We need a small geared mains motor, complete with its mounting bracket, for our ice machines. It slowly turns the paddle that keeps the ice in the bin from freezing into one lump. Figure on 50,000 a year. It runs for much of the day, for years, in damp air between 0 and 40 °C and right beside food. I want 4 to 6 rpm in either direction, 0.5 N m while running, and up to 20 N of ice pushing sideways on the paddle. Sooner or later ice will lock the paddle solid, and the motor has to sit there energised without burning out or stripping.

It hangs under a flat panel, between two cheeks 72 mm apart, and may reach 60 mm below the panel. The back is open for the lead. The drive comes up through a 26 mm hole. One 4.8 tapping screw comes down through the panel, 17 mm in front of the hole's centre. Each cheek has a 4.2 tapping screw, 21.2 mm behind the centre and 4.5 mm below the panel. The paddle is a plate clamped on an M6 thread, 25 to 30 mm above the panel's underside. Keep the whole thing under 350 g.

Supply is 230 V, 50 Hz, plus or minus 10%, and it may draw 10 W at most, stalled included. The controller picks the direction by feeding one of two wires; the third is common. Our loom takes a three-way plug at 6.2 mm pitch with the common in the middle. Give me at least 200 mm of lead, and a 30 N tug on it mustn't reach the joints. The machine's own earth wire needs an M3 screw on the motor's metalwork.

**Design reasoning**

**What the ice asks for**

The hard cases are a locked paddle, a side push far out on the shaft, and damp. Heights below are from the can's base; the panel's underside is at 54 mm.

**1. A motor that reverses by wire and survives a stall**

A shaded-pole motor turns only one way. A brushed DC motor reverses, but needs a rectifier, and its brushes wear in a machine that runs most of the day. I choose a claw-pole synchronous motor with two windings and a 0.15 µF capacitor across the two outer wires. Whichever outer wire is fed drives one winding directly and the other through the capacitor.

Twelve poles give 120 × 50 / 12 = 500 rpm. A two-pole motor near 3,000 rpm would need about 600 : 1 and more gear stages.

Each winding has 11,000 turns of 0.04 mm wire, about 15 kΩ at 20 °C and 13.8 kΩ at 0 °C. With nominal wire, copper loss cannot exceed 2 × 253² / 13,800 = 9.3 W, even stalled.

**2. Gears above the rotor, in one can**

Motor and gearbox side by side would take about 100 mm, and the cheeks allow 72. So the gears sit above the stator in one drawn can, 50 mm across.

Three stages would need about 4.65 : 1 each, or a 56-tooth last wheel on a 12-tooth pinion. At module 0.6 their centres are 20.4 mm apart, but wheels of that size leave their axes at most about 16.6 mm apart in this can. Four stages fit: 48/12, 40/12, 33/12 and 33/12, together 100.8 : 1, so 4.96 rpm. The wheels climb round the spindle and put the output 13 mm off centre.

**3. Teeth for a jam**

I estimate 1.8 N m at the output in the worst jam, cold and at 253 V. That puts 1,800 / 9.9 = 182 N on the output wheel's teeth. With a form factor of about 0.24, root stress is 182 / (3.0 × 0.6 × 0.24) = 421 MPa. The second, third and output gears are therefore hardened sintered steel, soaked in oil.

The fast first mesh is an acetal wheel on a steel rotor pinion, quiet and light. In that jam the wheel's own pinion sees 1,800 / 2.75² / 10 = 24 N, friction left out, over only 2.2 mm of its width: 24 / (2.2 × 0.5 × 0.24) = 91 MPa. Acetal yields near 70, and lower when warm. The rotor's pinion takes 24 × 3 / 9.6 = 7.5 N on the 1.2 mm between its teeth's chamfered ends, so 7.5 / (1.2 × 0.4 × 0.24) = 65 MPa; damp nylon yields near 45 at room temperature. Both pinions are therefore sintered steel too, with the wheel and the rotor's nylon hub moulded round them. Their teeth press on the plastic with at most 24 × 3 / (12 × 1.1 × 1.2 × 3.1) = 1.5 MPa. That leaves the acetal wheel's teeth as the drive's weak link: broader at the root, with a form factor of about 0.32, they see 7.5 / (1.2 × 0.4 × 0.32) = 49 MPa. The magnet is isotropic ferrite, 90 to 100 mT at its poles, because a stronger one would raise the jam load.

**4. Three supports for the shaft**

With only a bush in the cover and a pivot bush in the gear plate, 20 N at 30 mm above the panel's underside loads them with 78 N and 58 N. A 627 ball bearing in the bracket takes 20 × 58 / 24.5 = 47 N and leaves 27 N at the pivot. Shaft bending at the bearing is 20 × 33.5 / 33.2 = 20 MPa.

**5. A bracket that keeps its grip when damp**

The bearing seat is 21.85 mm for a 22 mm ring, an interference of 0.7%. Nylon can swell by more than that in the wet and let go; acetal hardly swells. Die-cast zinc would hold, but weighs nearly five times as much for the same shape.

- The bracket centres on the output bush with an 11.1 mm bore round 11.0 mm. The ears' 3.5 mm holes leave the 2.9 mm screws free to follow.
- Feet 1.4 mm high lift its body over the can's folded tabs, which stand 0.91 mm high.
- The front boss has a blind hole, 10.4 mm deep, tapering from 4.3 to 3.9 mm. Each side block has one of 3.2 to 3.6 mm. The machine's screws form their own threads.

**6. Holding the stack without screws**

Five tabs of the can fold over the cover, which lies metal to metal on the rim. A wave washer under the stator, 2.09 mm free in a 1.3 mm gap, presses stator and gear plate up to the cover with 0.79 × 67 = 53 N. It takes up the height scatter of the stack.

The rotor has 0.8 mm of end float, so that its nylon hub can swell and warm without binding.

**7. From shaft to paddle**

A die-cast zinc adapter slides on the shaft and is cross-pinned. In a jam the 2 mm stainless spring pin carries 1,800 / 7 = 257 N at each side, 257 / 1.9 = 135 MPa in shear. It is 12 mm long and ends about 1 mm inside the adapter, where food-safe silicone closes its holes. A split pin's eye would stand 12.8 mm out from the axis, pass the panel's 26 mm hole by only 0.2 mm and turn over the edge of the front screw. A stainless M6 stud is cast in, keyed by its hexagon head. The adapter is 14.6 mm across and the largest washer 18 mm, so both pass the hole.

**8. Lead and earth**

The capacitor is 26 mm long and the terminal hood only about 14 mm wide and 20 mm deep inside, so the capacitor goes in the lead under shrink sleeve. A strain relief bushing squeezes the PVC sleeve on to the three wires: 4.03 mm gathered, in a 3.8 mm bore. Slack wire behind it keeps pull off the solder. An M3 clinch nut in the left ear takes the earth screw.

**Making it at 50,000 a year**

- **Can:** deep-drawn steel, zinc-plated. It needs generous corner radii and shallow floor steps; the outlet gap is cut after drawing.
- **Cover, gear plate, pole plates:** progressive dies, zinc-plated. Pin and bush holes in cover and gear plate are reamed after plating in paired jigs, to a true position of 0.04 mm.
- **Bracket, bobbins, outlet, hub, first wheel:** injection moulded, with even walls and draft; the hub and the wheel round their steel pinions. The bearing seat and the bore round the bush are moulded 0.3 mm a side small and bored in one set-up.
- **Steel gears and pinions:** pressed and sintered, so few levels and no undercuts. The two pinions set in plastic are soaked in oil after moulding, the rotor's only once its magnet is glued on, since epoxy doesn't hold on an oily seat.
- **Shaft:** turned, knurled, cross-drilled, ground. **Spindle:** headed, hardened, ground. **Stud:** headed, thread rolled.
- **Adapter:** die-cast round the stud, parted at its widest line.

**Bought**

Ball bearing, sintered bushes, magnet, dowel pins, wave and thrust washers, winding wire, terminal posts, capacitor, strain relief, plug and contacts, sleeves, fasteners.

**Order of assembly**

1. Press the spindle into the can; drop in the wave washer.
2. Wind the bobbins, add pole plates and stack them. Thread the wires through the outlet, solder and test. Lower stator and outlet together.
3. Add thrust washer and rotor, then the gear plate with its pins and pivot bush.
4. Load the gears first to last, then the shaft with its gear. Grease with 1 g of NSF H1 grease, because food is near.
5. Fit the cover with its bush and earth nut, press it down and fold the tabs.
6. Fit the strain relief and earth screw.
7. Press the bearing into the bracket, slide it over the shaft and screw it to the ears.
8. Fit the adapter, back it up and press in the spring pin, close its holes with silicone, add washers and nut.
9. Fit capacitor, plug and sleeves. Test direction, current and insulation.

**Check against the brief**

- **Speed, both ways:** met, 4.96 rpm at 50 Hz. A warm start under full load may kick back once; to be tested.
- **0.5 N m running:** to be tested with the shaft seal asked for below; estimated at 0.6 N m warm without it. The torque at 207 V has still to be worked out.
- **20 N side push:** met for shaft and bearings. The 627 takes 47 N of a static 1,370 N; the pivot, with 34 N more from the running wheel, 61 / (4 × 3.4) = 4.5 MPa of about 10; the shaft at most about 60 MPa, at its cross hole, of about 200. The acetal bracket and its screws are to be tested.
- **Locked paddle:** missed by the sum until the acetal wheel's teeth are stronger, and then to be tested for heat, for those teeth when warm, and for the steel pinions' hold in damp plastic. By the sums in 3 the two pinions set in plastic see at most 91 MPa, little for hardened steel. The last mesh sees 421 MPa at the stalled rotor's knocks: the sintered steel's fatigue strength must be shown to bear that, or the mesh broadened. The acetal wheel's teeth see 49 MPa, against a yield near 70 that falls with heat and a fatigue strength of only about 30; they need more width or a stronger material before release.
- **10 W:** to be measured. Copper loss is 9.3 W at most, at 0 °C and with the windings' inductance left out; iron loss and the scatter of the fine wire come on top. If that passes 10 W, the coils need more turns, which costs torque.
- **60 mm depth:** met, 54 mm.
- **72 mm between cheeks:** met by the sum, at 71.2 mm dry and at room temperature. Wet and at 40 °C the acetal grows by up to about 0.4 mm: 71.2 + 0.4 = 71.6 mm. With 0.3 mm more on each side block it would be 72.2 mm, and the cheeks would have to give a little. To be tested, and mould shrinkage must be watched.
- **Three fixing screws:** met, 17 mm in front, and 21.2 mm behind at 4.5 mm below the panel.
- **26 mm hole:** met; the largest washer, 18 mm across, leaves 4 mm all round, and the spring pin ends inside the adapter.
- **Paddle height:** met, 26 mm above the panel's underside on the large washer.
- **M6 thread:** met, but two threads show beyond the tightened nut only with a paddle up to about 1.5 mm thick. The buyer has yet to give its thickness; a thicker one needs a longer stud.
- **350 g:** estimated at 303 g; to be weighed.
- **Lead and plug:** met, about 245 mm, three ways at 6.2 mm, common in the middle.
- **30 N tug:** to be tested on the sleeved wires; the bushing is rated 60 N on a solid cord.
- **M3 earth:** met, in the left ear.
- **Beside food:** open. The adapter is bare zinc where melt water wets it, and the oil in bushes and gears has no food grade yet. It needs a food-safe coating or stainless steel, and H1 oil.
- **Damp, 0 to 40 °C, years of running:** missed until there is a shaft seal, and then to be tested. The model has none, so melt water running down the shaft can get in. With 230 V inside, a rubber seal between adapter and bracket must cover the bearing before release; the seal's room, and its drag on the 0.6 N m, have to be worked out. The cross pin's holes, which would lead in behind it, are closed with silicone, and that too has to last. The bearing's grip is least when the bracket is warm, and creep lessens it over the years; what is left must be calculated.

Other trade-offs: the 0.04 mm hole positions need matched jigs and gauging. The spindle is pressed into only 0.91 mm of floor. Shaft end float is 0.38 mm nominal, and some shafts will exceed 0.5 mm.

design.py (build123d, millimetres) builds the pieces and their assembly, and ends with product, the parts list, where each made piece names the folder of its shop programs. Its other words: bodies: what moves as one, the first standing still; joins: how the copies of a body hold; joints: a tree, each at 0 in the pose drawn; flexible: thin and springy; couples: gears, screws, belts and cables; cables: drawn only; order: each copy with the way it comes from, and how far; show: about six seconds of the product at work; set: formed after fitting; part_of: the larger machine; in_place: wound, tied or threaded where it sits; yearly: how many are made in a year; spec: the ratings, loads, sizes and flows of such a product; tolerances: datums, sizes and fits that matter, by piece. Part 1 of 2:

FILE: design.py
"""Reversible synchronous gear motor for an ice machine: 230 V, 12 poles, 500 rpm geared 101 : 1 to 5 rpm."""
from math import acos, cos, degrees, pi, prod, radians, sin, sqrt, tan

from build123d import *


ON = (Align.CENTER, Align.CENTER, Align.MIN)
DRAFT, SIDES = 1, (1, -1)

# Can and cover
CAN_R, CAN_H, SHEET, PLATE = 25, 40, 0.91, 1.21
CAN_IN, COVER_Z, CORNER = CAN_R - SHEET, CAN_H - PLATE, 2.8  # the cover lies on the can's rim
FLOOR_Z, FLOOR_R, FLOOR_FOOT = 2.8, 9.5, 12.3  # the floor's raised middle carries the spindle and centres the wave washer
LEDGE_Z, LEDGE_R, LEDGE_FOOT = 1.5, 18.4, 19.7  # the wave washer's flat seat round it
TAB_ANGLES, TAB_ARC, TAB_REACH, TAB_BEND, TAB_PLAY = (46, 126, 234, 270, 314), 10, 2.8, 1, 0.5  # staked tabs
GAP_W, GAP_DROP, GAP_R, LEAD_TURN = 17, 8.5, 0.3, -12  # the outlet's gap in the wall, from the rim to below the terminals
GAP_X = [Vector(x, sqrt(r * r - x * x)).rotate(Axis.Z, LEAD_TURN).X for x, r in ((-GAP_W / 2, CAN_IN), (GAP_W / 2, CAN_R))]  # its edges; it is punched along y
EAR_X, EAR_Y, EAR_CORNER = 33.5, (-12.2, 4), 3.5
SPARE_AT, SPARE_HOLE = (29.8, -8.5), 3.6  # the ear's second hole, which the bracket leaves unused
SCREW_X, SCREW_HOLE = 28.5, 3.5  # wide, so that the bracket centres itself on the bush
EARTH_AT, CLINCH_HOLE, LOCK_WASHER_T = (-29, 7.3), 4.2, 0.4  # M3 terminal under the left ear for the machine's earth wire
OFFSET = 13  # of the output shaft from the rotor

# Stator
GEAR_PLATE_Z = 24
STACK_H = (GEAR_PLATE_Z - FLOOR_Z) / 2
MID_Z, BOBBIN_H = FLOOR_Z + STACK_H, STACK_H - 2 * SHEET
WAVE_D, WAVE_HOLE, WAVE_T, WAVES, WAVE_PRESS = 35, 25.3, 0.4, 3, 0.2  # it presses the stator and gear plate up to the cover with 53 N; free, it lifts them 0.8, half the first wheel's width
CLAWS, CLAW_R, CLAW_H, CLAW_ROOT, CLAW_TIP, CLAW_BEND = 6, 10.5, 8.2, 4.6, 2.4, 0.5
POLE_R, POLE_BORE, POLE_FLAT = CAN_IN - 0.1, 13.2, 18.7  # the flat clears terminals and outlet
POLE = 180 / CLAWS
CLAW_ANGLES = [POLE * (2 * n - 0.5) for n in range(CLAWS)]  # a plate that is turned over interleaves with its twin
SKEW = POLE / 4  # of the plates on their bobbin: back to back, the two stacks stand half a pole apart
PEG_R, PEG_D, PEG_H, PEG_HOLE, PEG_LEAD = 20.5, 2.3, 1.7, 2.5, 0.4
PEG_ANGLES, TOP_PEG = (SKEW, 180 + SKEW), -2 * SKEW  # either hole gives the same phase
BOBBIN_BORE, TUBE_R, FLANGE_R, FLANGE, LUG_FLANGE, COIL_R = 12.1, 13.2, 22.2, 1.1, 1.5, 18.6
LUG_W, LUG_Y, START_X, START_W, START_DEPTH = 12.4, (20.2, 25.2), -2.2, 0.8, 0.6
TERMINAL_W, TERMINAL_L, TERMINAL_PITCH, TERMINAL_Y = 0.8, 6, 4.5, 22.4
TERMINALS = [Location((x, TERMINAL_Y, (LUG_FLANGE - SHEET) / 2), (-90, 0, 0)) for x in (0, TERMINAL_PITCH)]  # the winding's start and end

# Rotor
MAGNET_R, MAGNET_BORE, MAGNET_H, MAGNET_SEAT, MAGNET_PLAY, KEY_W, KEY_H = 10, 7.5, 18, 6, 0.08, 3, 2
THRUST_T, LIP, LIP_R, HUB_WALL, FLOAT = 0.3, 0.8, 8.5, 1, 0.8  # the end float leaves the nylon hub room to swell and to warm up
COLLAR_D, COLLAR_T, BORE_LEAD = 4, 0.5, 4
ROTOR_Z = FLOOR_Z + COLLAR_T + THRUST_T
PIN_D, PIN_L, PIN_SEAT, PIN_GUIDE, PIN_MOUTH, GEAR_BORE, SPINDLE_L, PIN_LEAD = 2, 16, 1.98, 2.03, 3, 2.11, 39.2, 0.15

# Gears: module, pinion teeth, wheel teeth, and the wheel's faces above the gear plate
STAGES = [(0.4, 12, 48, 0.2, 1.8), (0.5, 12, 40, 2.8, 5), (0.6, 12, 33, 5.5, 7.7), (0.6, 12, 33, 8.2, 11.2)]  # the second wheel passes over the rotor's pinion, clear of its float
SHIFT, BACKLASH, PRESSURE = 0.3, 0.2, radians(20)  # shift and backlash in modules
TOOTH_LEAD, LEAD_SHIFT = 0.2, 0.75  # the first stage's tooth ends are chamfered so high, to an outline with so much less shift
DECK_Z = GEAR_PLATE_Z + PLATE
GEAR_FLOAT, GEAR_HUB_R = 0.3, 2.6
GEAR_H = COVER_Z - DECK_Z - GEAR_FLOAT
PINION_SET, PINION_FOOT, PINION_FOOT_R = 1.2, 0.5, 3.8  # a jam would strip plastic pinions: the first two are steel, set so deep in the rotor's hub and the first wheel
ROTOR_PINION_Z, FIRST_PINION_Z = GEAR_PLATE_Z - FLOAT - PINION_SET, STAGES[0][4] - PINION_SET  # the second is above the gear plate
SEAT_ZONE = 0.04  # true position of the pin and bush holes: gear plate and cover are reamed in jigs that are bored as a pair
LEG_ANGLES, LEG_R, LEG_W, LEG_BEND, RELIEF, PINION_HOLE = (0, 145, 215), 23.2, 4, 0.7, 1.6, 6.5
TENON_W, TENON_H, SLOT_L, SLOT_W = 2, 1, 2.3, 1.6  # the legs key the gear plate to the cover
RATIO = prod(wheel / pinion for _, pinion, wheel, *_ in STAGES)
CENTRES = [m * (pinion + wheel) / 2 for m, pinion, wheel, *_ in STAGES]
RADII = [0, CENTRES[0], OFFSET, OFFSET, OFFSET]
STEPS = [degrees(acos((a * a + b * b - c * c) / (2 * a * b))) for a, b, c in zip(RADII[1:], RADII[2:], CENTRES[1:])]
AXES = [Vector(r, 0).rotate(Axis.Z, sum(STEPS[max(i - 1, 0):]) - 90) for i, r in enumerate(RADII)]  # rotor, three pins, output

# Output shaft and bushes
SHAFT_D, PIVOT_D, NECK_D, SEAT_D, SHAFT_TOP, PLAY, KNURL_GRIP = 7, 4, 5.6, 6, 64, 0.03, 0.09
SPLINES, SPLINE_D = 12, 0.8  # grooves in the output gear's hard bore, into which the knurl is pressed
# ISO 2795 oil-filled bushes, as fitted: they are sold oversize, and close to size on the press's mandrel in their H7 seats
BUSH_D, BUSH_H, BUSH_FLANGE_D, BUSH_FLANGE, PIVOT_BUSH_D, PIVOT_BUSH_H, BUSH_EDGE = 11, 8, 15, 2, 8, 4, 0.2

# Bracket, about the output shaft
BRACKET_H, FOOT, FLOOR, WALL, EDGE_R = 14, 1.4, 2.2, 2.2, 0.35
NOSE_R, FLANK, SIDE_X, BACK_Y, SHOULDER_R, BACK_R, RIM_W = 21, 38, 28.8, 31.4, 20, 3.5, 2.8
BLOCK_X, BLOCK_Y, BLOCK_CROWN, BLOCK_R = (22.5, 34.7), (6.5, 26.5), 0.9, 1.5  # 71.2 across the crowns: wet and warm, it still goes between the cheeks
POCKET = [(25, 2.5), (23.3, 11), (22.2, 28.6)]
RING_R, GROOVE_R, HUB_R = 20.6, 18, 13.8
BOSS_AT, BOSS_D, BOSS_HOLE, BOSS_MOUTH, PAD_D, PAD_DEPTH = 17, 8.6, 4.3, 5.7, 6, 0.5
FIX_Y, FIX_Z, FIX_FLOOR, FIX_HOLE, FIX_BOSS = 21.2, 9.5, 24.5, 3.4, 7.6  # the machine holds it by the front boss and by a 4.2 tapping screw in each block's end
DIMPLES = [(SCREW_X, OFFSET, 4.8), (27.5, 21.5, 4.8), (32.9, 18.5, 3.4)]
BLOCK_CORE = [(25.6, 8.2), (33.4, 8.2), (33.4, 24.4), (26.9, 24.4), (26.9, 29), (24.3, 29)]
PILOT_D, PILOT_BOSS = 2.3, 5.8  # for the 2.9 tapping screws
BEARING_D, BEARING_H, INNER_D, BEARING_GRIP, SHOULDER_D = 22, 7, 11.8, 0.15, 19  # ball bearing 627; acetal hardly swells, so the seat keeps its grip when wet
BORE_STOCK = 0.3  # a side: the seat and the bore round the bush are moulded small and bored in line
BEARING_Z = CAN_H + BRACKET_H - BEARING_H
SPIGOT_D, RIBS, RIB_W = BUSH_D + 0.1, 6, 1.5  # the floor fits round the bush, and so keeps the bearing in line with it; ribs on it carry the bearing's outer ring
CRIMPS, CRIMP_W = 9, 0.5  # notches in the shield's rim

# Adapter and stud, from the adapter's shoulder
SHOULDER_Z, ADAPTER_L, BELLY_Z = 78.4, 24, -16
BASE_D, BELLY_D, TOP_D, BORE_DEPTH = 11.8, 14.6, 10.6, 11
COTTER_Z, COTTER_HOLE, COTTER_SINK, COTTER_L, COTTER_WALL = 59.5, 2, 3.6, 12, 0.4  # for a 2 mm spring pin, which ends inside the adapter
THREAD_D, PITCH, STUD_L, STUD_IN, HEAD_AF, HEAD_H = 6, 1, 16, 6, 7.5, 3  # M6
LARGE_WASHER_D, WASHER_D, WASHER_HOLE, WASHER_T, SPRING_RISE = 18, 12, 6.4, 1.6, 1.9
NUT_Z, NUT_H, NUT_THREAD = 89.4, 6, 4.3  # only started, until the paddle is fitted

# Lead outlet, from the can's axis at the terminals' height
OUTLET_W, OUTLET_TOP, OUTLET_WALL, HOOK, HOOK_R = GAP_W - 0.2, COVER_Z - MID_Z - 0.1, 1.4, 1.3, FLANGE_R + 0.4
HOOK_W = OUTLET_W + 2 * HOOK
HOOK_Z, LIP_Z = sqrt(CAN_IN ** 2 - (HOOK_W / 2) ** 2) - 0.05, sqrt(CAN_R ** 2 - (GAP_W / 2) ** 2) + 0.05  # the can's wall slides between the two
FACE_Z, OUTLET_END, PANEL = CAN_R + OUTLET_WALL, 40, 1.6
GRIP_HOLE, GRIP_FLATS, GRIP_HEAD, GRIP_TAIL, GRIP_CORD = 8, 7.3, (11, 9.7, 4.8), 7.2, 3.8  # standard strain relief bushing; it holds 60 N
LEAD_D, WIRE_D = 5.6, 1.5  # the sleeve's wall is 0.4, so that it is 4 across when gathered on the three wires, and the bushing squeezes it to 3.8
LEAD_PAST, BOW_Z, BOW_H = 1, 29.5, 5  # the sleeve passes right through the bushing, and the wires bow out behind it

# Plug and sleeves, along z from the plug's mating face
WAYS, WAY_PITCH, PLUG_W, PLUG_T, PLUG_L, TOWER_L = 3, 6.2, 19.6, 7.6, 18, 6
CONTACT_D, CONTACT_L, CONTACT_Z = 3.4, 12, 1.2
BOOT_FROM, BOOT_TO, FILM, SLEEVE_W, SLEEVE_NECK = 10, 44, 0.5, 12.4, 9.6
SLEEVE_RUN, SLEEVE_BEND_R, SLEEVE_BEND, SLEEVE_L = 48, 15, 41, 51
CAPACITOR_D, CAPACITOR_L, CAPACITOR_Z = 8.4, 26, 15
PLUG_AT, PLUG_HEADING, PLUG_LEAN = (123, 3.8, 10.6), 21, 27
LEAD = [(23.5, 64, 8), (37, 89.5, 9), (57, 106.5, 15), (77, 114.5, 19), (94, 118, 19), (109, 114.5, 15)]


def on_circle(radius, angles):
    return [Vector(radius, 0).rotate(Axis.Z, a) for a in angles]


def nearest(sketch, x, y):
    return sketch.vertices().sort_by_distance((x, y, 0))[0]


def teeth(module, count, shift):
    """Involute spur outline with round roots; one tooth points along +x."""
    base, tip, root = module * count / 2 * cos(PRESSURE), module * (count / 2 + 1 + shift), module * (count / 2 - 1.25 + shift)
    half = (pi / 2 + 2 * shift * tan(PRESSURE) - BACKLASH / 2) / count + tan(PRESSURE) - PRESSURE
    radii = [root + 0.35 * module + (tip - root - 0.35 * module) * k / 4 for k in range(5)]
    flank = [(r, degrees(half - tan(roll := acos(min(1, base / r))) + roll)) for r in radii]
    pitch, edges = 360 / count, []
    for k in range(count):
        at = lambda r, a: Vector(r, 0).rotate(Axis.Z, k * pitch + a)
        up, down = [at(r, -a) for r, a in flank], [at(r, a) for r, a in flank[::-1]]
        edges += [Edge.make_spline(up), Edge.make_three_point_arc(up[-1], at(tip, 0), down[0]), Edge.make_spline(down),
                  Edge.make_three_point_arc(down[-1], at(root, pitch / 2), at(radii[0], pitch - flank[0][1]))]
    return Face(Wire(edges))


def pinion(stage, less=0):
    return teeth(STAGES[stage][0], STAGES[stage][1], SHIFT - less)


def wheel(stage, less=0):
    return teeth(STAGES[stage][0], STAGES[stage][2], -SHIFT - less)


def tooth_ends(outline, full_z, end_z):
    """Chamfered on tips and flanks, the first stage's teeth turn each other into mesh."""
    with BuildPart() as ends:
        for z, less in ((full_z, 0), (end_z, LEAD_SHIFT)):
            with BuildSketch(Plane.XY.offset(z)):
                add(outline(0, less))
        loft(ruled=True)
    return ends.part


def cup(height):
    slope = SHEET * tan(radians(12.5))
    floor = [(FLOOR_R, FLOOR_Z), (FLOOR_FOOT, LEDGE_Z), (LEDGE_R, LEDGE_Z), (LEDGE_FOOT, SHEET)]
    under = [(r - slope, z - SHEET) for r, z in floor]
    with BuildPart() as drawn:
        with BuildSketch(Plane.XZ) as section:
            Polygon((0, FLOOR_Z - SHEET), *under, (CAN_R, 0), (CAN_R, height), (CAN_IN, height), (CAN_IN, SHEET), *floor[::-1], (0, FLOOR_Z), align=None)
            fillet([nearest(section, *at) for at in ((CAN_R, 0), *floor[::2], *under[1::2])], CORNER)
            fillet([nearest(section, *at) for at in ((CAN_IN, SHEET), *floor[1::2], *under[::2])], CORNER - SHEET)
        revolve(axis=Axis.Z)
    return drawn.part


def can_openings():
    """The outlet's gap and the spindle's seat."""
    with BuildPart() as openings:
        with BuildSketch(Plane.XZ), Locations((sum(GAP_X) / 2, MID_Z - GAP_DROP + CAN_H / 2)):
            RectangleRounded(GAP_X[1] - GAP_X[0], CAN_H, GAP_R)
        extrude(amount=-2 * CAN_R)
        Cylinder(PIN_SEAT / 2, FLOOR_Z + 1, align=ON)
    return openings.part


def make_can():
    """A drawn cup whose tabs pinch the cover on its rim, metal to metal."""
    with BuildPart() as can:
        add(cup(COVER_Z))
        for angle in TAB_ANGLES:
            with BuildSketch(Plane.XZ.rotated((0, 0, angle - TAB_ARC / 2))) as tab:
                Polygon((CAN_IN, COVER_Z), (CAN_R, COVER_Z), (CAN_R, CAN_H + SHEET), (CAN_IN - TAB_REACH, CAN_H + SHEET), (CAN_IN - TAB_REACH, CAN_H), (CAN_IN, CAN_H), align=None)
                fillet(nearest(tab, CAN_R, CAN_H + SHEET), TAB_BEND + SHEET)
                fillet(nearest(tab, CAN_IN, CAN_H), TAB_BEND)
            revolve(axis=Axis.Z, revolution_arc=TAB_ARC)
        add(can_openings(), mode=Mode.SUBTRACT)
    return can.part


def cover_outline():
    with BuildSketch() as outline:
        Circle(CAN_R)
        with PolarLocations(EAR_X / 2, 2), Locations((0, sum(EAR_Y) / 2)):
            RectangleRounded(EAR_X, EAR_Y[1] - EAR_Y[0], EAR_CORNER)
        fillet([v for v in outline.vertices() if abs(Vector(v).length - CAN_R) < 0.01], 1.5)
    return outline.sketch


def leg_slots():
    with BuildSketch() as slots, Locations(*(Rot(0, 0, a) * Pos(LEG_R - PLATE / 2, 0) for a in LEG_ANGLES)):
        RectangleRounded(SLOT_W, SLOT_L, 0.3)
    return slots.sketch


def make_cover():
    with BuildPart() as cover:
        with BuildSketch():
            add(cover_outline())
            for angle in TAB_ANGLES:  # notches for the can's tabs
                with Locations(Rot(0, 0, angle) * Pos(CAN_IN - TAB_BEND + 2, 0)):
                    RectangleRounded(4, radians(TAB_ARC) * CAN_R + 2 * TAB_PLAY, 0.3, mode=Mode.SUBTRACT)
            add(leg_slots(), mode=Mode.SUBTRACT)
        extrude(amount=PLATE)
        with PolarLocations(SCREW_X, 2):
            Hole(SCREW_HOLE / 2)
        with Locations(SPARE_AT):
            Hole(SPARE_HOLE / 2)
        with Locations(EARTH_AT):
            Hole(CLINCH_HOLE / 2)
        with Locations(*(Location(at, (180, 0, 0)) for at in AXES[:4])):  # the cones gather the pins as the cover goes on
            CounterSinkHole(PIN_GUIDE / 2, PIN_MOUTH / 2, counter_sink_angle=90)
        with Locations(AXES[4]):
            Hole(BUSH_D / 2)
    return cover.part


def pole_opening():
    """The pole plate's centre, up to where the claws start to bend."""
    with BuildSketch() as opening:
        Circle(POLE_BORE)
        with PolarLocations(CLAW_R + SHEET + CLAW_BEND, CLAWS, CLAW_ANGLES[0]):
            Rectangle(3, CLAW_ROOT, align=(Align.MIN, Align.CENTER), mode=Mode.SUBTRACT)
        fillet([v for v in opening.vertices() if Vector(v).length > POLE_BORE - 0.01], 0.5)
    return opening.sketch


def pole_outline():
    with BuildSketch() as outline:
        Circle(POLE_R)
        split(bisect_by=Plane.XZ.offset(-POLE_FLAT))
        fillet(outline.vertices().group_by(Axis.Y)[-1], 1)
    return outline.sketch


def make_pole_plate():
    bend = CLAW_BEND + SHEET
    with BuildPart() as claw:
        with BuildSketch(Plane.XZ), Locations((CLAW_R + bend, bend)):
            Circle(bend)
            Circle(CLAW_BEND, mode=Mode.SUBTRACT)
            Rectangle(bend, bend, align=Align.MAX, mode=Mode.INTERSECT)
        extrude(amount=CLAW_ROOT / 2, both=True)
        with BuildSketch(Plane.YZ.offset(CLAW_R)) as face:
            Polygon((-CLAW_ROOT / 2, bend), (CLAW_ROOT / 2, bend), (CLAW_TIP / 2, CLAW_H), (-CLAW_TIP / 2, CLAW_H), align=None)
            fillet(face.vertices().group_by(Axis.Y)[-1], 0.5)
        extrude(amount=SHEET)
    with BuildPart() as plate:
        with BuildSketch():
            add(pole_outline())
            add(pole_opening(), mode=Mode.SUBTRACT)
        extrude(amount=SHEET)
        with PolarLocations(0, CLAWS, CLAW_ANGLES[0]):
            add(claw.part)
        with Locations(*on_circle(PEG_R, PEG_ANGLES)):
            Hole(PEG_HOLE / 2)
    return plate.part


def make_bobbin():
    """The terminal lug carries the thicker flange outward and away from the groove, so that the wire has the groove's whole width."""
    taper = 0.2
    with BuildPart() as bobbin:
        with BuildSketch(Plane.XZ) as section:
            Polygon((BOBBIN_BORE + 0.1, 0), (FLANGE_R, 0), (FLANGE_R, LUG_FLANGE - taper), (TUBE_R, LUG_FLANGE), (TUBE_R, BOBBIN_H - FLANGE),
                    (FLANGE_R, BOBBIN_H - FLANGE + taper), (FLANGE_R, BOBBIN_H), (BOBBIN_BORE, BOBBIN_H), align=None)
            fillet([nearest(section, TUBE_R, z) for z in (LUG_FLANGE, BOBBIN_H - FLANGE)], 0.4)
        revolve(axis=Axis.Z)
        with Locations((0, sum(LUG_Y) / 2, -SHEET)):  # terminal lug
            Box(LUG_W, LUG_Y[1] - LUG_Y[0], SHEET + LUG_FLANGE - taper, align=ON)
        with Locations((START_X, TUBE_R, LUG_FLANGE - START_DEPTH)):  # the winding's start lies in this slot, clear of the layers
            Box(START_W, LUG_Y[1], 2 * START_DEPTH, align=(Align.CENTER, Align.MIN, Align.MIN), mode=Mode.SUBTRACT)
        with Locations(Location((-PEG_R, 0), (180, 0, 0)), Rot(0, 0, TOP_PEG) * Pos(PEG_R, 0, BOBBIN_H)):  # pegs key the pole plates
            Cylinder(PEG_D / 2, PEG_H, align=ON)
        levels = bobbin.edges().group_by(Axis.Z)
        chamfer(levels[0] + levels[-1], PEG_LEAD)
        with Locations(*TERMINALS):  # the posts are moulded in
            add(make_terminal(), mode=Mode.SUBTRACT)
    return bobbin.part


def ring(outside, bore, height):
    with BuildPart() as part:
        Cylinder(outside / 2, height, align=ON)
        Hole(bore / 2)
    return part.part


def pin(d, length, lead):
    with BuildPart() as part:
        Cylinder(d / 2, length, align=ON)
        chamfer(part.edges().filter_by(GeomType.CIRCLE), lead)
    return part.part


def make_winding():
    """Wound on the bobbin and taped; its turns are drawn as one ring"""
    with BuildPart() as winding:
        add(ring(2 * COIL_R, 2 * TUBE_R, BOBBIN_H - FLANGE - LUG_FLANGE))
        fillet(winding.edges().filter_by(GeomType.CIRCLE), 0.4)
    return winding.part


def make_terminal():
    with BuildPart() as post:
        Box(TERMINAL_W, TERMINAL_W, TERMINAL_L, align=ON)
    return post.part

def make_wave_washer():
    rise = (FLOOR_Z - LEDGE_Z + WAVE_PRESS - WAVE_T) / 2
    rims = [Edge.make_spline([Vector(d / 2, 0, rise + rise * cos(radians(WAVES * a))).rotate(Axis.Z, a) for a in range(0, 360, 10)], periodic=True) for d in (WAVE_HOLE, WAVE_D)]
    with BuildPart() as washer:
        extrude(Face.make_surface_from_curves(*rims), amount=WAVE_T, dir=(0, 0, 1))
    return washer.part


def make_spindle():
    """Its collar is shut in between the can's floor and the rotor; its tip meets the cover before the gear pins do."""
    with BuildPart() as spindle:
        add(pin(PIN_D, SPINDLE_L, PIN_LEAD))
        with Locations((0, 0, SHEET)):
            Cylinder(COLLAR_D / 2, COLLAR_T, align=ON)
    return spindle.part


def make_magnet():
    with BuildPart() as magnet:
        with Locations((0, 0, LIP)):
            add(ring(2 * MAGNET_R, 2 * MAGNET_BORE, MAGNET_H))
            Box(3 * MAGNET_R, KEY_W + 0.1, KEY_H + 0.2, align=ON, mode=Mode.SUBTRACT)  # notches for the hub's keys
    return magnet.part

def make_rotor_pinion(bored=True):
    """The hub is moulded over its round foot, which holds it endwise, and between its teeth, which carry the torque."""
    length = DECK_Z + STAGES[0][4] - ROTOR_PINION_Z
    with BuildPart() as gear:
        Cylinder(PINION_FOOT_R, PINION_FOOT, align=ON)
        with BuildSketch(Plane.XY.offset(PINION_FOOT)):
            add(pinion(0))
        extrude(amount=length - TOOTH_LEAD - PINION_FOOT)
        add(tooth_ends(pinion, length - TOOTH_LEAD, length))
        if bored:
            Hole(GEAR_BORE / 2)
    return gear.part


def make_rotor_hub():
    """The magnet is glued on its seat with epoxy; it stands on the lip, and two keys carry its torque."""
    top, collar, seat = MAGNET_H + LIP, GEAR_PLATE_Z - FLOAT - ROTOR_Z, MAGNET_BORE - MAGNET_PLAY / 2
    insert = make_rotor_pinion(False)
    with BuildPart() as hub:
        with BuildSketch(Plane.XZ):
            Polygon((0, 0), (LIP_R, 0), (LIP_R, LIP), (seat, LIP), (seat, LIP + MAGNET_SEAT), (seat - 0.15, top), (0, top), align=None)
        revolve(axis=Axis.Z)
        with Locations((0, 0, LIP)):
            Box(2 * LIP_R - 0.4, KEY_W, KEY_H, align=ON)
        with BuildSketch(Plane.XZ) as room:  # cored out round the bearing tube
            Polygon((GEAR_BORE / 2 + HUB_WALL, 0), (MAGNET_BORE - HUB_WALL, 0), (MAGNET_BORE - HUB_WALL - 0.25, top - HUB_WALL), (GEAR_BORE / 2 + HUB_WALL + 0.25, top - HUB_WALL), align=None)
            fillet(room.vertices().group_by(Axis.Y)[-1], 0.5)
        revolve(axis=Axis.Z, mode=Mode.SUBTRACT)
        with Locations((0, 0, top)):  # thrust collar
            Cylinder(PINION_HOLE / 2 + 1.25, collar - top, align=ON)
        with Locations((0, 0, ROTOR_PINION_Z - ROTOR_Z)):  # moulded round the steel pinion
            add(insert, mode=Mode.SUBTRACT)
        Hole(GEAR_BORE / 2)
        Cone(GEAR_BORE / 2 + 0.15, GEAR_BORE / 2, BORE_LEAD, align=ON, mode=Mode.SUBTRACT)  # leads on to the spindle and frees the core pin
    return hub.part


def gear_plate_outline():
    with BuildSketch() as outline:
        Circle(POLE_R)
        with Locations(Rot(0, 0, LEAD_TURN) * Pos(0, POLE_FLAT + 5)):  # clears the outlet
            RectangleRounded(HOOK_W + 0.6, 10, 0.6, mode=Mode.SUBTRACT)
    return outline.sketch


def make_gear_plate():
    root, shoulder = LEG_R - PLATE - LEG_BEND, COVER_Z - GEAR_PLATE_Z
    with BuildPart() as plate:
        with BuildSketch():
            add(gear_plate_outline())
            with Locations(*(Rot(0, 0, a) * Pos(root, 0) for a in LEG_ANGLES)):
                Rectangle(5, LEG_W, align=(Align.MIN, Align.CENTER), mode=Mode.SUBTRACT)
                with GridLocations(0, LEG_W + RELIEF, 1, 2), Locations((2, 0)):
                    SlotOverall(6, RELIEF, mode=Mode.SUBTRACT)
        extrude(amount=PLATE)
        for angle in LEG_ANGLES:  # these legs bear on the cover, and so set the gears' end float
            with BuildSketch(Plane.XZ.rotated((0, 0, angle))) as leg:
                Polygon((root - 1, 0), (LEG_R, 0), (LEG_R, shoulder), (LEG_R - PLATE, shoulder), (LEG_R - PLATE, PLATE), (root - 1, PLATE), align=None)
                fillet(nearest(leg, LEG_R, 0), LEG_BEND + PLATE)
                fillet(nearest(leg, LEG_R - PLATE, PLATE), LEG_BEND)
            extrude(amount=LEG_W / 2, both=True)
            with Locations(Rot(0, 0, angle) * Pos(LEG_R - PLATE / 2, 0, shoulder)):
                Box(PLATE, TENON_W, TENON_H, align=ON)
        Hole(PINION_HOLE / 2)
        with Locations(*AXES[1:4]):
            Hole(PIN_SEAT / 2)
        with Locations(AXES[4]):
            Hole(PIVOT_BUSH_D / 2)
        with Locations(*on_circle(PEG_R, [TOP_PEG + LEAD_TURN])):
            Hole(PEG_HOLE / 2)
    return plate.part


def compound_gear(stage):
    """A hub that stands on the gear plate, the wheel of one stage and the pinion of the next."""
    low, high = STAGES[stage][3:]
    with BuildPart() as gear:
        Cylinder(GEAR_HUB_R, low, align=ON)
        with BuildSketch(Plane.XY.offset(low)):
            add(wheel(stage))
        extrude(amount=high - low)
        with BuildSketch(Plane.XY.offset(high)):
            add(pinion(stage + 1))
        extrude(amount=GEAR_H - high)
        Hole(GEAR_BORE / 2)
    return gear.part


def make_first_pinion(bored=True):
    """It reaches up to the cover."""
    with BuildPart() as gear:
        with BuildSketch():
            add(pinion(1))
        extrude(amount=GEAR_H - FIRST_PINION_Z)
        if bored:
            Hole(GEAR_BORE / 2)
    return gear.part


def make_first_gear():
    """The acetal wheel, moulded round the steel pinion's teeth. Its floor lies under them, so that gear plate and cover keep the two together."""
    low, high = STAGES[0][3:]
    insert = make_first_pinion(False)
    with BuildPart() as gear:
        Cylinder(GEAR_HUB_R, low, align=ON)
        add(tooth_ends(wheel, low + TOOTH_LEAD, low))
        with BuildSketch(Plane.XY.offset(low + TOOTH_LEAD)):
            add(wheel(0))
        extrude(amount=high - low - TOOTH_LEAD)
        with Locations((0, 0, FIRST_PINION_Z)):
            add(insert, mode=Mode.SUBTRACT)
        Hole(GEAR_BORE / 2)
    return gear.part


def make_second_gear():
    return compound_gear(1)


def make_third_gear():
    return compound_gear(2)


def splined_bore():
    with BuildSketch() as bore:
        Circle((SEAT_D - KNURL_GRIP) / 2)
        with PolarLocations((SEAT_D - SPLINE_D) / 2 + 0.25, SPLINES):
            Circle(SPLINE_D / 2)
    return bore.sketch


def make_output_gear():
    with BuildPart() as gear:
        with BuildSketch():
            add(wheel(3))
            add(splined_bore(), mode=Mode.SUBTRACT)
        extrude(amount=STAGES[3][4] - STAGES[3][3])
    return gear.part


# Diameter and upper end of each step of the output shaft; z = 0 is the gear plate's top
SHAFT_STEPS = [(PIVOT_D - 2 * PLAY, PIVOT_BUSH_H - PLATE), (NECK_D, STAGES[3][3]), (SEAT_D, STAGES[3][4]), (SHAFT_D - PLAY, SHAFT_TOP - DECK_Z)]
PIVOT_L, SHAFT_LEAD = 1, 0.2


def make_output_shaft():
    with BuildPart() as shaft:
        low = -PIVOT_L
        for d, high in SHAFT_STEPS:
            with Locations((0, 0, low)):
                Cylinder(d / 2, high - low, align=ON)
            low = high
        rims = shaft.edges().filter_by(GeomType.CIRCLE).group_by(Axis.Z)
        chamfer(rims[0] + rims[-1], SHAFT_LEAD)
        with Locations((0, 0, STAGES[3][3] - SHAFT_LEAD)):  # leads the gear on to its seat
            Cone(NECK_D / 2, SEAT_D / 2, SHAFT_LEAD, align=ON)
        with Locations(Location((0, 0, COTTER_Z - DECK_Z), (90, 0, 0))):
            Cylinder(COTTER_HOLE / 2, 2 * SHAFT_D, mode=Mode.SUBTRACT)
    return shaft.part


def make_bush():
    with BuildPart() as bush:
        Cylinder(BUSH_FLANGE_D / 2, BUSH_FLANGE, align=ON)
        Cylinder(BUSH_D / 2, BUSH_H, align=ON)
        Hole(SHAFT_D / 2)
        rims = bush.edges().filter_by(GeomType.CIRCLE).group_by(Axis.Z)
        chamfer(rims[0] + rims[-1], BUSH_EDGE)
    return bush.part


def make_pivot_bush():
    with BuildPart() as bush:
        add(ring(PIVOT_BUSH_D, PIVOT_D, PIVOT_BUSH_H))
        chamfer(bush.edges().filter_by(GeomType.CIRCLE), BUSH_EDGE)
    return bush.part


def mirrored(points):
    return [*points, *((-x, y) for x, y in points[::-1])]


def corners(sketch, x, y):
    return [nearest(sketch, side * x, y) for side in SIDES]


def drafted(face, z, depth, angle=DRAFT):
    """A prism from the level z that narrows as it goes up (or down, if depth is negative)."""
    start = Plane((0, 0, z), z_dir=(0, 0, depth))
    with BuildPart() as prism:
        extrude(Pos(0, 0, z) * face, abs(depth), dir=start.z_dir)
        draft([f for f in prism.faces() if abs(f.normal_at().Z) < 0.5], start, angle)
        fillet(prism.faces().sort_by(Axis(start.origin, start.z_dir))[-1].edges(), EDGE_R)
    return prism.part


def fixing_holes():
    with BuildPart() as holes, Locations(*(Location((side * FIX_FLOOR, FIX_Y, FIX_Z), (0, side * 90, 0)) for side in SIDES)):
        Cone(FIX_HOLE / 2 - 0.1, FIX_HOLE / 2 + 0.1, BLOCK_X[1] + BLOCK_CROWN - FIX_FLOOR, align=ON)
    return holes.part


def make_bracket():
    apex, shoulder = -NOSE_R / sin(radians(FLANK)), (SIDE_X * cos(radians(FLANK)) - NOSE_R) / sin(radians(FLANK))
    bosses = PolarLocations(BOSS_AT, 3, -90).local_locations
    top, depth = Plane.XY.offset(BRACKET_H), BRACKET_H - FOOT - FLOOR
    with BuildSketch() as blocks:
        with BuildLine():
            Polyline((BLOCK_X[1], BLOCK_Y[0]), (BLOCK_X[0], BLOCK_Y[0]), (BLOCK_X[0], BLOCK_Y[1]), (BLOCK_X[1], BLOCK_Y[1]))
            SagittaArc((BLOCK_X[1], BLOCK_Y[1]), (BLOCK_X[1], BLOCK_Y[0]), BLOCK_CROWN)
        make_face()
        fillet(blocks.vertices(), BLOCK_R)
        mirror(about=Plane.YZ)
    with BuildSketch() as shield:
        Polygon((0, apex), *mirrored([(SIDE_X, shoulder), (SIDE_X, BACK_Y)]), align=None)
        fillet(corners(shield, SIDE_X, shoulder), SHOULDER_R)
        fillet(corners(shield, SIDE_X, BACK_Y), BACK_R)
        fillet(shield.vertices().sort_by(Axis.Y)[0], NOSE_R)
        add(blocks.sketch)
        fillet(corners(shield, SIDE_X, BLOCK_Y[0]) + corners(shield, SIDE_X, BLOCK_Y[1]), 0.5)
    with BuildSketch() as pockets:
        Polygon((0, apex + RIM_W / sin(radians(FLANK))), *mirrored(POCKET), align=None)
        Circle(RING_R, mode=Mode.SUBTRACT)
        split(bisect_by=Plane.XZ.offset(GROOVE_R - 4), keep=Keep.BOTTOM)
        Circle(GROOVE_R)
        Circle(HUB_R, mode=Mode.SUBTRACT)
        with Locations(*bosses):
            Circle(BOSS_D / 2, mode=Mode.SUBTRACT)
        fillet(pockets.vertices(), 0.7)
    with BuildSketch() as cores:  # the blocks are hollow from below, round the screw's boss
        Polygon(*BLOCK_CORE, align=None)
        with Locations((SCREW_X - PILOT_BOSS / 2, OFFSET)):
            SlotCenterToCenter(PILOT_BOSS, PILOT_BOSS, mode=Mode.SUBTRACT)
        fillet(cores.vertices(), 0.6)
        mirror(about=Plane.YZ)
    with BuildPart() as hollows:
        for face in cores.sketch.faces():
            add(drafted(face, 0, BRACKET_H - WALL))
        with BuildSketch(Plane.YZ), Locations((FIX_Y, FIX_Z)):  # bosses round the fixing holes
            Circle(FIX_BOSS / 2)
            Trapezoid(FIX_BOSS, BRACKET_H, 90 + DRAFT, align=(Align.CENTER, Align.MIN))
        extrude(amount=BLOCK_X[1], both=True, mode=Mode.SUBTRACT)
    with BuildPart() as bracket:
        add(drafted(shield.face(), FOOT, BRACKET_H - FOOT))
        extrude(blocks.sketch, FOOT, dir=(0, 0, 1))  # feet: the body clears the staked tabs
        for face in pockets.sketch.faces():
            add(drafted(face, BRACKET_H, -depth), mode=Mode.SUBTRACT)
        add([hollows.part, fixing_holes()], mode=Mode.SUBTRACT)
        with BuildSketch(Plane.XZ):  # bearing seat, and the bore that centres it on the bush
            seat, seat_z = (BEARING_D - BEARING_GRIP) / 2, BRACKET_H - BEARING_H
            Polygon((0, 0), (SPIGOT_D / 2, 0), (SPIGOT_D / 2, FOOT + FLOOR), (seat - BORE_STOCK - 0.1, FOOT + FLOOR), (seat - BORE_STOCK, seat_z), (seat, seat_z),
                    (seat, BRACKET_H - 0.3), (seat + 0.3, BRACKET_H), (0, BRACKET_H), align=None)
        revolve(axis=Axis.Z, mode=Mode.SUBTRACT)
        with BuildSketch(Plane.XY.offset(seat_z)), PolarLocations(SHOULDER_D / 2, RIBS):
            Rectangle(WALL, RIB_W, align=(Align.MIN, Align.CENTER))
        extrude(amount=FOOT + FLOOR - seat_z, taper=-DRAFT)
        with Locations(bosses[0] * Pos(0, 0, BRACKET_H - depth)):
            Cone(BOSS_HOLE / 2 - 0.2, BOSS_HOLE / 2, depth, align=ON, mode=Mode.SUBTRACT)
        with Locations(bosses[0] * Pos(0, 0, BRACKET_H - BOSS_MOUTH / 2)):
            Cone(1, BOSS_MOUTH / 2, BOSS_MOUTH / 2, align=ON, mode=Mode.SUBTRACT)
        with Locations(*bosses[1:]):  # cored from below
            Cone(BOSS_HOLE / 2 + 0.2, BOSS_HOLE / 2, BRACKET_H - WALL, align=ON, mode=Mode.SUBTRACT)
        with BuildSketch(top):
            with Locations(*bosses[1:]):
                Circle(PAD_D / 2)
            for x, y, d in DIMPLES:
                with Locations((x, y), (-x, y)):
                    Circle(d / 2)
        extrude(amount=-PAD_DEPTH, mode=Mode.SUBTRACT)
        with Locations((SCREW_X, OFFSET), (-SCREW_X, OFFSET)):
            Cone(PILOT_D / 2 + 0.05, PILOT_D / 2 - 0.07, BRACKET_H - WALL, align=ON, mode=Mode.SUBTRACT)
    return bracket.part


def make_stud():
    with BuildPart() as stud:
        with Locations((0, 0, -STUD_IN + PITCH)):
            Cylinder(THREAD_D / 2, STUD_L + STUD_IN - PITCH, align=ON)
        chamfer(stud.edges().sort_by(Axis.Z)[-1], 0.6 * PITCH)
        with Locations((0, 0, -STUD_IN)):
            Cylinder((THREAD_D - 0.65 * PITCH) / 2, PITCH, align=ON)
        with BuildSketch(Plane.XY.offset(-STUD_IN)):
            RegularPolygon(HEAD_AF / 2, 6, major_radius=False)
        extrude(amount=-HEAD_H)
    return stud.part


def adapter_body():
    with BuildPart() as body:
        with BuildSketch(Plane.XZ):
            with BuildLine():
                belly = (BELLY_D / 2, BELLY_Z)
                TangentArc(belly, (TOP_D / 2, 0), tangent=(-0.02, 1))
                TangentArc(belly, (BASE_D / 2, -ADAPTER_L), tangent=(-0.02, -1))
                Polyline((TOP_D / 2, 0), (0, 0), (0, -ADAPTER_L), (BASE_D / 2, -ADAPTER_L))
            make_face()
        revolve(axis=Axis.Z)
        add(make_stud(), mode=Mode.SUBTRACT)
    return body.part


def make_adapter():
    bore = SHAFT_D / 2
    with BuildPart() as adapter:
        add(adapter_body())
        with BuildSketch(Plane.XZ):  # reamed bore with the drill's point
            end = BORE_DEPTH - ADAPTER_L
            Polygon((0, -ADAPTER_L), (bore, -ADAPTER_L), (bore, end - 0.6), (bore - 0.1, end - 0.6), (bore - 0.1, end), (0, end + (bore - 0.1) * tan(radians(31))), align=None)
        revolve(axis=Axis.Z, mode=Mode.SUBTRACT)
        with Locations(Location((0, -BELLY_D / 2 + 0.25, COTTER_Z - SHOULDER_Z), (90, 0, 0))):
            CounterSinkHole(COTTER_HOLE / 2, COTTER_SINK / 2, counter_sink_angle=90)
    return adapter.part


def outlet_room():
    """The outlet's hollow: a channel up the can's gap, the room round the terminals, and the bushing's hole with its two flats."""
    inside = OUTLET_W - 2 * OUTLET_WALL
    with BuildPart() as room:
        with BuildSketch(Plane.XY.offset(POLE_FLAT)), Locations((0, (OUTLET_TOP - OUTLET_WALL) / 2)):
            RectangleRounded(inside + 0.2, OUTLET_TOP - OUTLET_WALL, 0.5)
        extrude(amount=CAN_R - POLE_FLAT, taper=DRAFT)
        with BuildSketch(Plane.XY.offset(POLE_FLAT)):
            RectangleRounded(inside + 0.2, inside + 0.2, 0.5)
        extrude(amount=OUTLET_END - PANEL - POLE_FLAT, taper=DRAFT)
        with BuildSketch(Plane.XY.offset(OUTLET_END)):
            Circle(GRIP_HOLE / 2)
            Rectangle(GRIP_HOLE, GRIP_FLATS, mode=Mode.INTERSECT)
        extrude(amount=-PANEL)
    return room.part


def outlet_grooves():
    with BuildPart() as grooves, Locations((0, OUTLET_TOP / 2, HOOK_Z)), GridLocations(OUTLET_W + 2 * CAN_R, 0, 2, 1):
        Box(2 * CAN_R, 2 * CAN_H, LIP_Z - HOOK_Z, align=ON)
    return grooves.part


def make_outlet():
    """A shut hood over the terminals. It slides down the can's gap on two grooves, and the cover locks it in. Its z axis points away from the can's axis."""
    foot = -OUTLET_W / 2
    with BuildPart() as outlet:
        with Locations((0, foot - HOOK / 2, LIP_Z)):  # laps over the gap's lower edge
            Box(HOOK_W, HOOK, FACE_Z - LIP_Z, align=ON)
        with Locations(Rot(90, 0, 0)):
            Cylinder(CAN_R + 0.05, 2 * CAN_H, mode=Mode.SUBTRACT)
        with Locations((0, foot, POLE_FLAT)):  # what stands in the gap and hooks behind the wall
            Box(HOOK_W, OUTLET_TOP - foot, FACE_Z - POLE_FLAT, align=(Align.CENTER, Align.MIN, Align.MIN))
        with BuildSketch(Plane.XY.offset(FACE_Z)):  # hood
            RectangleRounded(OUTLET_W, OUTLET_W, OUTLET_WALL)
        extrude(amount=OUTLET_END - FACE_Z, taper=DRAFT)
        with Locations(Rot(90, 0, 0)):  # clears bobbins and gears
            Cylinder(HOOK_R, 2 * CAN_H, mode=Mode.SUBTRACT)
        add([outlet_grooves(), outlet_room()], mode=Mode.SUBTRACT)
    return outlet.part


def make_strain_relief():
    """Two hinged halves whose ridges squeeze the sleeve on to the wires; their flats keep it from turning."""
    with BuildPart() as grip:
        Cylinder(GRIP_HOLE / 2 - 0.1, 2 * (PANEL + 0.1))
        with Locations((0, 0, -GRIP_TAIL)):
            Cone(GRIP_HOLE / 2 - 0.9, GRIP_HOLE / 2 + 0.5, GRIP_TAIL - PANEL - 0.1, align=ON)
        Box(2 * GRIP_HOLE, GRIP_FLATS - 0.2, 2 * GRIP_TAIL, mode=Mode.INTERSECT)
        with BuildSketch():
            Circle(GRIP_HEAD[0] / 2)
            Rectangle(*GRIP_HEAD[:2], mode=Mode.INTERSECT)
        extrude(amount=GRIP_HEAD[2])
        fillet(grip.faces().sort_by(Axis.Z)[-1].edges(), 0.8)
        Hole(GRIP_CORD / 2)
        with Locations((0, 0.5, -GRIP_TAIL), (0, -0.5, -0.35 * GRIP_TAIL), (0, 0.5, 0.4 * GRIP_HEAD[2])):
            Cylinder(GRIP_CORD / 2, 0.4 * GRIP_TAIL, align=ON, mode=Mode.SUBTRACT)
        with Locations((0, 0, -GRIP_TAIL / 2), (-GRIP_HOLE, 0, GRIP_TAIL / 2)):  # split between the halves
            Box(2 * GRIP_HOLE, 0.3, GRIP_TAIL, mode=Mode.SUBTRACT)
    return grip.part


def make_clinch_nut():
    with BuildPart() as nut:
        Cylinder(3.15, 1.5, align=ON)
        with Locations((0, 0, -0.9)):
            Cylinder(CLINCH_HOLE / 2, 0.9, align=ON)
        Hole(1.5)
    return nut.part


def make_bearing_outer():
    with BuildPart() as outer:
        add(ring(BEARING_D, INNER_D + 0.2, BEARING_H))
        chamfer(outer.edges().filter_by(GeomType.CIRCLE).group_by(SortBy.RADIUS)[-1], 0.3)
        for z in (0, BEARING_H - 0.4):  # the shields lie a little below the ring's faces
            with Locations((0, 0, z)):
                Cylinder(SHOULDER_D / 2, 0.4, align=ON, mode=Mode.SUBTRACT)
        with Locations((0, 0, BEARING_H - 0.8)):
            add(ring(SHOULDER_D - 1.2, SHOULDER_D - 2.6, 0.4), mode=Mode.SUBTRACT)
            with PolarLocations(SHOULDER_D / 2 - 0.5, CRIMPS):
                Box(1, CRIMP_W, 0.4, align=ON, mode=Mode.SUBTRACT)
    return outer.part


def make_screw(d, length, lead, tip_d):
    """Pan head with a cross recess"""
    with BuildPart() as screw:
        with BuildSketch(Plane.XZ):
            Polygon((0, -length), (tip_d / 2, -length), (d / 2, lead - length), (d / 2, 0), (d / 2 + 1.3, 0), (d / 2 + 1.3, 1.3), (1.7, 2.4), (0, 2.4), align=None)
        revolve(axis=Axis.Z)
        with Locations((0, 0, 2.4)):
            Box(3, 0.6, 2.4, mode=Mode.SUBTRACT)
            Box(0.6, 3, 2.4, mode=Mode.SUBTRACT)
    return screw.part

def make_spring_pin():
    """A slotted tube, drawn as its hole squeezes it."""
    with BuildPart() as cotter:
        add(pin(COTTER_HOLE, COTTER_L, PIN_LEAD))
        Hole(COTTER_HOLE / 2 - COTTER_WALL)
        Box(COTTER_HOLE, 0.2, 3 * COTTER_L, align=(Align.MIN, Align.CENTER, Align.CENTER), mode=Mode.SUBTRACT)
    return cotter.part


def make_spring_washer():
    """Square section, not yet pressed flat."""
    with BuildPart() as washer:
        with BuildLine() as coil:
            Helix(SPRING_RISE / 0.97, SPRING_RISE, 4)
        with BuildSketch(Plane.XZ), Locations((4, WASHER_T / 2)):
            Rectangle(1.9, WASHER_T)
        sweep(path=coil.line, is_frenet=True)
    return washer.part


def make_nut_insert():
    with BuildPart() as insert:
        with BuildSketch(Plane.XZ):
            Polygon((3.1, NUT_THREAD), (4, NUT_THREAD), (4, NUT_H - 0.6), (2.65, NUT_H - 0.6), (2.65, NUT_H - 0.8), (3.1, NUT_THREAD + 0.5), align=None)
        revolve(axis=Axis.Z)
    return insert.part

def make_nut():
    """DIN 985, M6."""
    with BuildPart() as nut:
        with BuildSketch():
            RegularPolygon(5, 6, major_radius=False)
        extrude(amount=NUT_H)
        with BuildSketch(Plane.XZ) as section:
            Polygon((3, 0), (4.9, 0), (5.8, 0.5), (5.8, 3.6), (4.75, 4.2), (4.75, NUT_H), (3.3, NUT_H), (3.3, NUT_H - 0.6), (4, NUT_H - 0.6), (4, NUT_THREAD), (3, NUT_THREAD), align=None)
            fillet(nearest(section, 4.75, NUT_H), 0.9)
        revolve(axis=Axis.Z, mode=Mode.INTERSECT)
    return nut.part


def make_contact():
    """A socket at the front, a crimp barrel at the back."""
    with BuildPart() as contact:
        Cylinder(CONTACT_D / 2, CONTACT_L, align=ON)
        Cylinder(1, 6, align=ON, mode=Mode.SUBTRACT)
    return contact.part


def make_plug():
    ways = GridLocations(WAY_PITCH, 0, WAYS, 1).local_locations
    with BuildPart() as plug:
        with BuildSketch(Plane.XY.offset(TOWER_L)):
            RectangleRounded(PLUG_W, PLUG_T, 1)
        extrude(amount=PLUG_L - TOWER_L)
        with BuildSketch(), Locations(*ways):
            RectangleRounded(WAY_PITCH + 0.6, PLUG_T - 0.6, 1.2)
        extrude(amount=TOWER_L)
        with BuildSketch(Plane.YZ):  # catch for the socket's latch
            Polygon((PLUG_T / 2 - 1, 0.5), (PLUG_T / 2 + 0.4, 0.5), (PLUG_T / 2 + 1.8, 3.5), (PLUG_T / 2 + 1.8, 5), (PLUG_T / 2 - 1, 5), align=None)
        extrude(amount=2, both=True)
        with Locations(*ways):
            Cone(1.5, 1, CONTACT_Z, align=ON, mode=Mode.SUBTRACT)
            with Locations((0, 0, CONTACT_Z)):
                Cylinder(CONTACT_D / 2, PLUG_L, align=ON, mode=Mode.SUBTRACT)
    return plug.part


def make_boot():
    """Shrunk over the plug's back and the capacitor sleeve's end."""
    with BuildPart() as boot:
        for film, mode in ((FILM, Mode.ADD), (0, Mode.SUBTRACT)):
            with BuildSketch(Plane.XY.offset(BOOT_FROM)):
                RectangleRounded(PLUG_W + 2 * film, PLUG_T + 2 * film, 1 + film)
            extrude(amount=PLUG_L - BOOT_FROM, mode=mode)
            for z, w, t, r in ((PLUG_L, PLUG_W, PLUG_T, 1), (PLUG_L + 6, 15, 8, 3), (BOOT_TO - 7, 10, 9.6, 4.6)):
                with BuildSketch(Plane.XY.offset(z)):
                    RectangleRounded(w + 2 * film, t + 2 * film, r + film)
            loft(mode=mode)
            with BuildSketch(Plane.XY.offset(BOOT_TO - 7)):
                RectangleRounded(10 + 2 * film, 9.6 + 2 * film, 4.6 + film)
            extrude(amount=7, mode=mode)
    return boot.part


LEAD_END = Plane(PLUG_AT, x_dir=(0, 0, 1), z_dir=Vector(0, 1).rotate(Axis.Z, -PLUG_HEADING)).location
PLUG = LEAD_END * Rot(0, 0, PLUG_LEAN)
BEND_CENTRE = Pos(0, -SLEEVE_BEND_R, SLEEVE_RUN)
on_bend = lambda angle: BEND_CENTRE * Rot(angle, 0, 0) * Pos(0, SLEEVE_BEND_R, 0)
BULGE = on_bend(SLEEVE_BEND)


def make_sleeve():
    """Shrunk over the capacitor and the wires beside it."""
    neck, full = (SLEEVE_NECK, SLEEVE_NECK - 0.2), (SLEEVE_W, CAPACITOR_D + 2 * FILM)
    along = lambda z: BULGE * Pos(0, 0, z)
    lengths = [[(Pos(0, 0, BOOT_TO - 6), neck), (Pos(0, 0, BOOT_TO), neck)],
               [(Pos(0, 0, BOOT_TO), neck), (on_bend(0), neck), (on_bend(SLEEVE_BEND / 2), neck), (BULGE, (11.2, 9.4)), (along(CAPACITOR_Z - 4), (12.2, 9.4))],
               [(along(CAPACITOR_Z - 4), (12.2, 9.4)), (along(CAPACITOR_Z), full)],
               [(along(CAPACITOR_Z), full), (along(CAPACITOR_Z + CAPACITOR_L), full)],
               [(along(CAPACITOR_Z + CAPACITOR_L), full), (along(SLEEVE_L - 4), (SLEEVE_W - 0.4, 8.4)), (along(SLEEVE_L), (SLEEVE_W - 1.4, LEAD_D + 2 * FILM))]]
    with BuildPart() as sleeve:
        for film, mode in ((0, Mode.ADD), (FILM, Mode.SUBTRACT)):
            for stations in lengths:
                for place, (w, t) in stations:
                    with BuildSketch(Plane(place)):
                        SlotOverall(w - 2 * film, t - 2 * film, rotation=90)
                loft(mode=mode)
    return sleeve.part


def meshed():
    """The turn of each gear at which its teeth enter those of its driver."""
    turns = [0]
    for (_, driver, driven, *_), a, b in zip(STAGES, AXES, AXES[1:]):
        line = -Vector(1, 0).get_signed_angle(b - a)
        turns.append(line + 180 + (180 - (turns[-1] - line) * driver) / driven)
    return turns


SHAFT = Pos(AXES[4])
STATOR = Location((0, 0, MID_Z), LEAD_TURN)
BOBBINS = [STATOR * Location((0, 0, -SHEET), (0, 180, 0)), STATOR * Pos(0, 0, SHEET)]
POLE_SEATS = [Location((0, 0, -SHEET), -SKEW), Location((0, 0, BOBBIN_H + SHEET), -SKEW) * Rot(0, 180, 0)]
OUTLET = STATOR * Rot(-90, 0, 180)
EARTH = Location((*EARTH_AT, COVER_Z), (180, 0, 0))
CAPACITOR = LEAD_END * BULGE * Pos(0, (CAPACITOR_D - SLEEVE_W) / 2 + FILM, CAPACITOR_Z)

if __name__ == "__main__":
    turn = meshed()
    pole_plate, bobbin, terminal, screw = make_pole_plate(), make_bobbin(), make_terminal(), make_screw(2.9, 9.5, 2.3, 0.6)
    winding, gear_pin = make_winding(), pin(PIN_D, PIN_L, PIN_LEAD)
    spring_washer, contact = make_spring_washer(), make_contact()
    spring_h = WASHER_T + SPRING_RISE
    assembly = Compound(children=[
        make_can(),  # Can-1
        Pos(0, 0, FLOOR_Z - SHEET) * make_spindle(),  # Spindle-1
        Pos(0, 0, LEDGE_Z) * make_wave_washer(),  # Wave washer-1
        *[place * seat * pole_plate for place in BOBBINS for seat in POLE_SEATS],  # Pole plate
        *[place * bobbin for place in BOBBINS],  # Bobbin
        *[place * Pos(0, 0, LUG_FLANGE) * winding for place in BOBBINS],  # Winding
        *[place * post * terminal for place in BOBBINS for post in TERMINALS],  # Terminal pin
        Pos(0, 0, FLOOR_Z + COLLAR_T) * ring(5, 2.2, THRUST_T),  # Thrust washer-1
        Pos(0, 0, ROTOR_Z) * make_rotor_hub(),  # Rotor hub-1
        Pos(0, 0, ROTOR_PINION_Z) * make_rotor_pinion(),  # Rotor pinion-1
        Pos(0, 0, ROTOR_Z) * make_magnet(),  # Magnet-1
        Pos(0, 0, GEAR_PLATE_Z) * make_gear_plate(),  # Gear plate-1
        *[Pos(at.X, at.Y, GEAR_PLATE_Z) * gear_pin for at in AXES[1:4]],  # Gear pin
        Pos(AXES[1]) * Location((0, 0, DECK_Z), turn[1]) * make_first_gear(),  # First gear-1
        Pos(AXES[1]) * Location((0, 0, DECK_Z + FIRST_PINION_Z), turn[1]) * make_first_pinion(),  # First pinion-1
        Pos(AXES[2]) * Location((0, 0, DECK_Z), turn[2]) * make_second_gear(),  # Second gear-1
        Pos(AXES[3]) * Location((0, 0, DECK_Z), turn[3]) * make_third_gear(),  # Third gear-1
        SHAFT * Location((0, 0, DECK_Z + STAGES[3][3]), turn[4]) * make_output_gear(),  # Output gear-1
        SHAFT * Pos(0, 0, DECK_Z) * make_output_shaft(),  # Output shaft-1
        SHAFT * Pos(0, 0, GEAR_PLATE_Z) * make_pivot_bush(),  # Pivot bush-1
        SHAFT * Pos(0, 0, COVER_Z - BUSH_FLANGE) * make_bush(),  # Bush-1
        Pos(0, 0, COVER_Z) * make_cover(),  # Cover-1
        Pos(*EARTH_AT, CAN_H) * make_clinch_nut(),  # Earth nut-1
        EARTH * ring(6, 3.2, LOCK_WASHER_T),  # Earth washer-1
        EARTH * Pos(0, 0, LOCK_WASHER_T) * make_screw(3, 5, 0.35, 2.3),  # Earth screw-1
        OUTLET * make_outlet(),  # Lead outlet-1
        OUTLET * Pos(0, 0, OUTLET_END) * make_strain_relief(),  # Strain relief-1
        SHAFT * Pos(0, 0, CAN_H) * make_bracket(),  # Bracket-1
        *[Location((s * SCREW_X, 0, COVER_Z), (180, 0, 0)) * screw for s in SIDES],  # Bracket screw
        SHAFT * Location((0, 0, BEARING_Z), 22) * make_bearing_outer(),  # Bearing outer ring-1
        SHAFT * Pos(0, 0, BEARING_Z) * ring(INNER_D, SHAFT_D, BEARING_H),  # Bearing inner ring-1
        SHAFT * Pos(0, 0, SHOULDER_Z) * make_adapter(),  # Adapter-1
        SHAFT * Pos(0, 0, SHOULDER_Z) * make_stud(),  # Stud-1
        SHAFT * Location((0, COTTER_L / 2, COTTER_Z), (90, 0, 0)) * make_spring_pin(),  # Spring pin-1
        SHAFT * Pos(0, 0, SHOULDER_Z) * ring(LARGE_WASHER_D, WASHER_HOLE, WASHER_T),  # Large washer-1
        SHAFT * Location((0, 0, SHOULDER_Z + WASHER_T), -95) * spring_washer,  # Spring washer-1
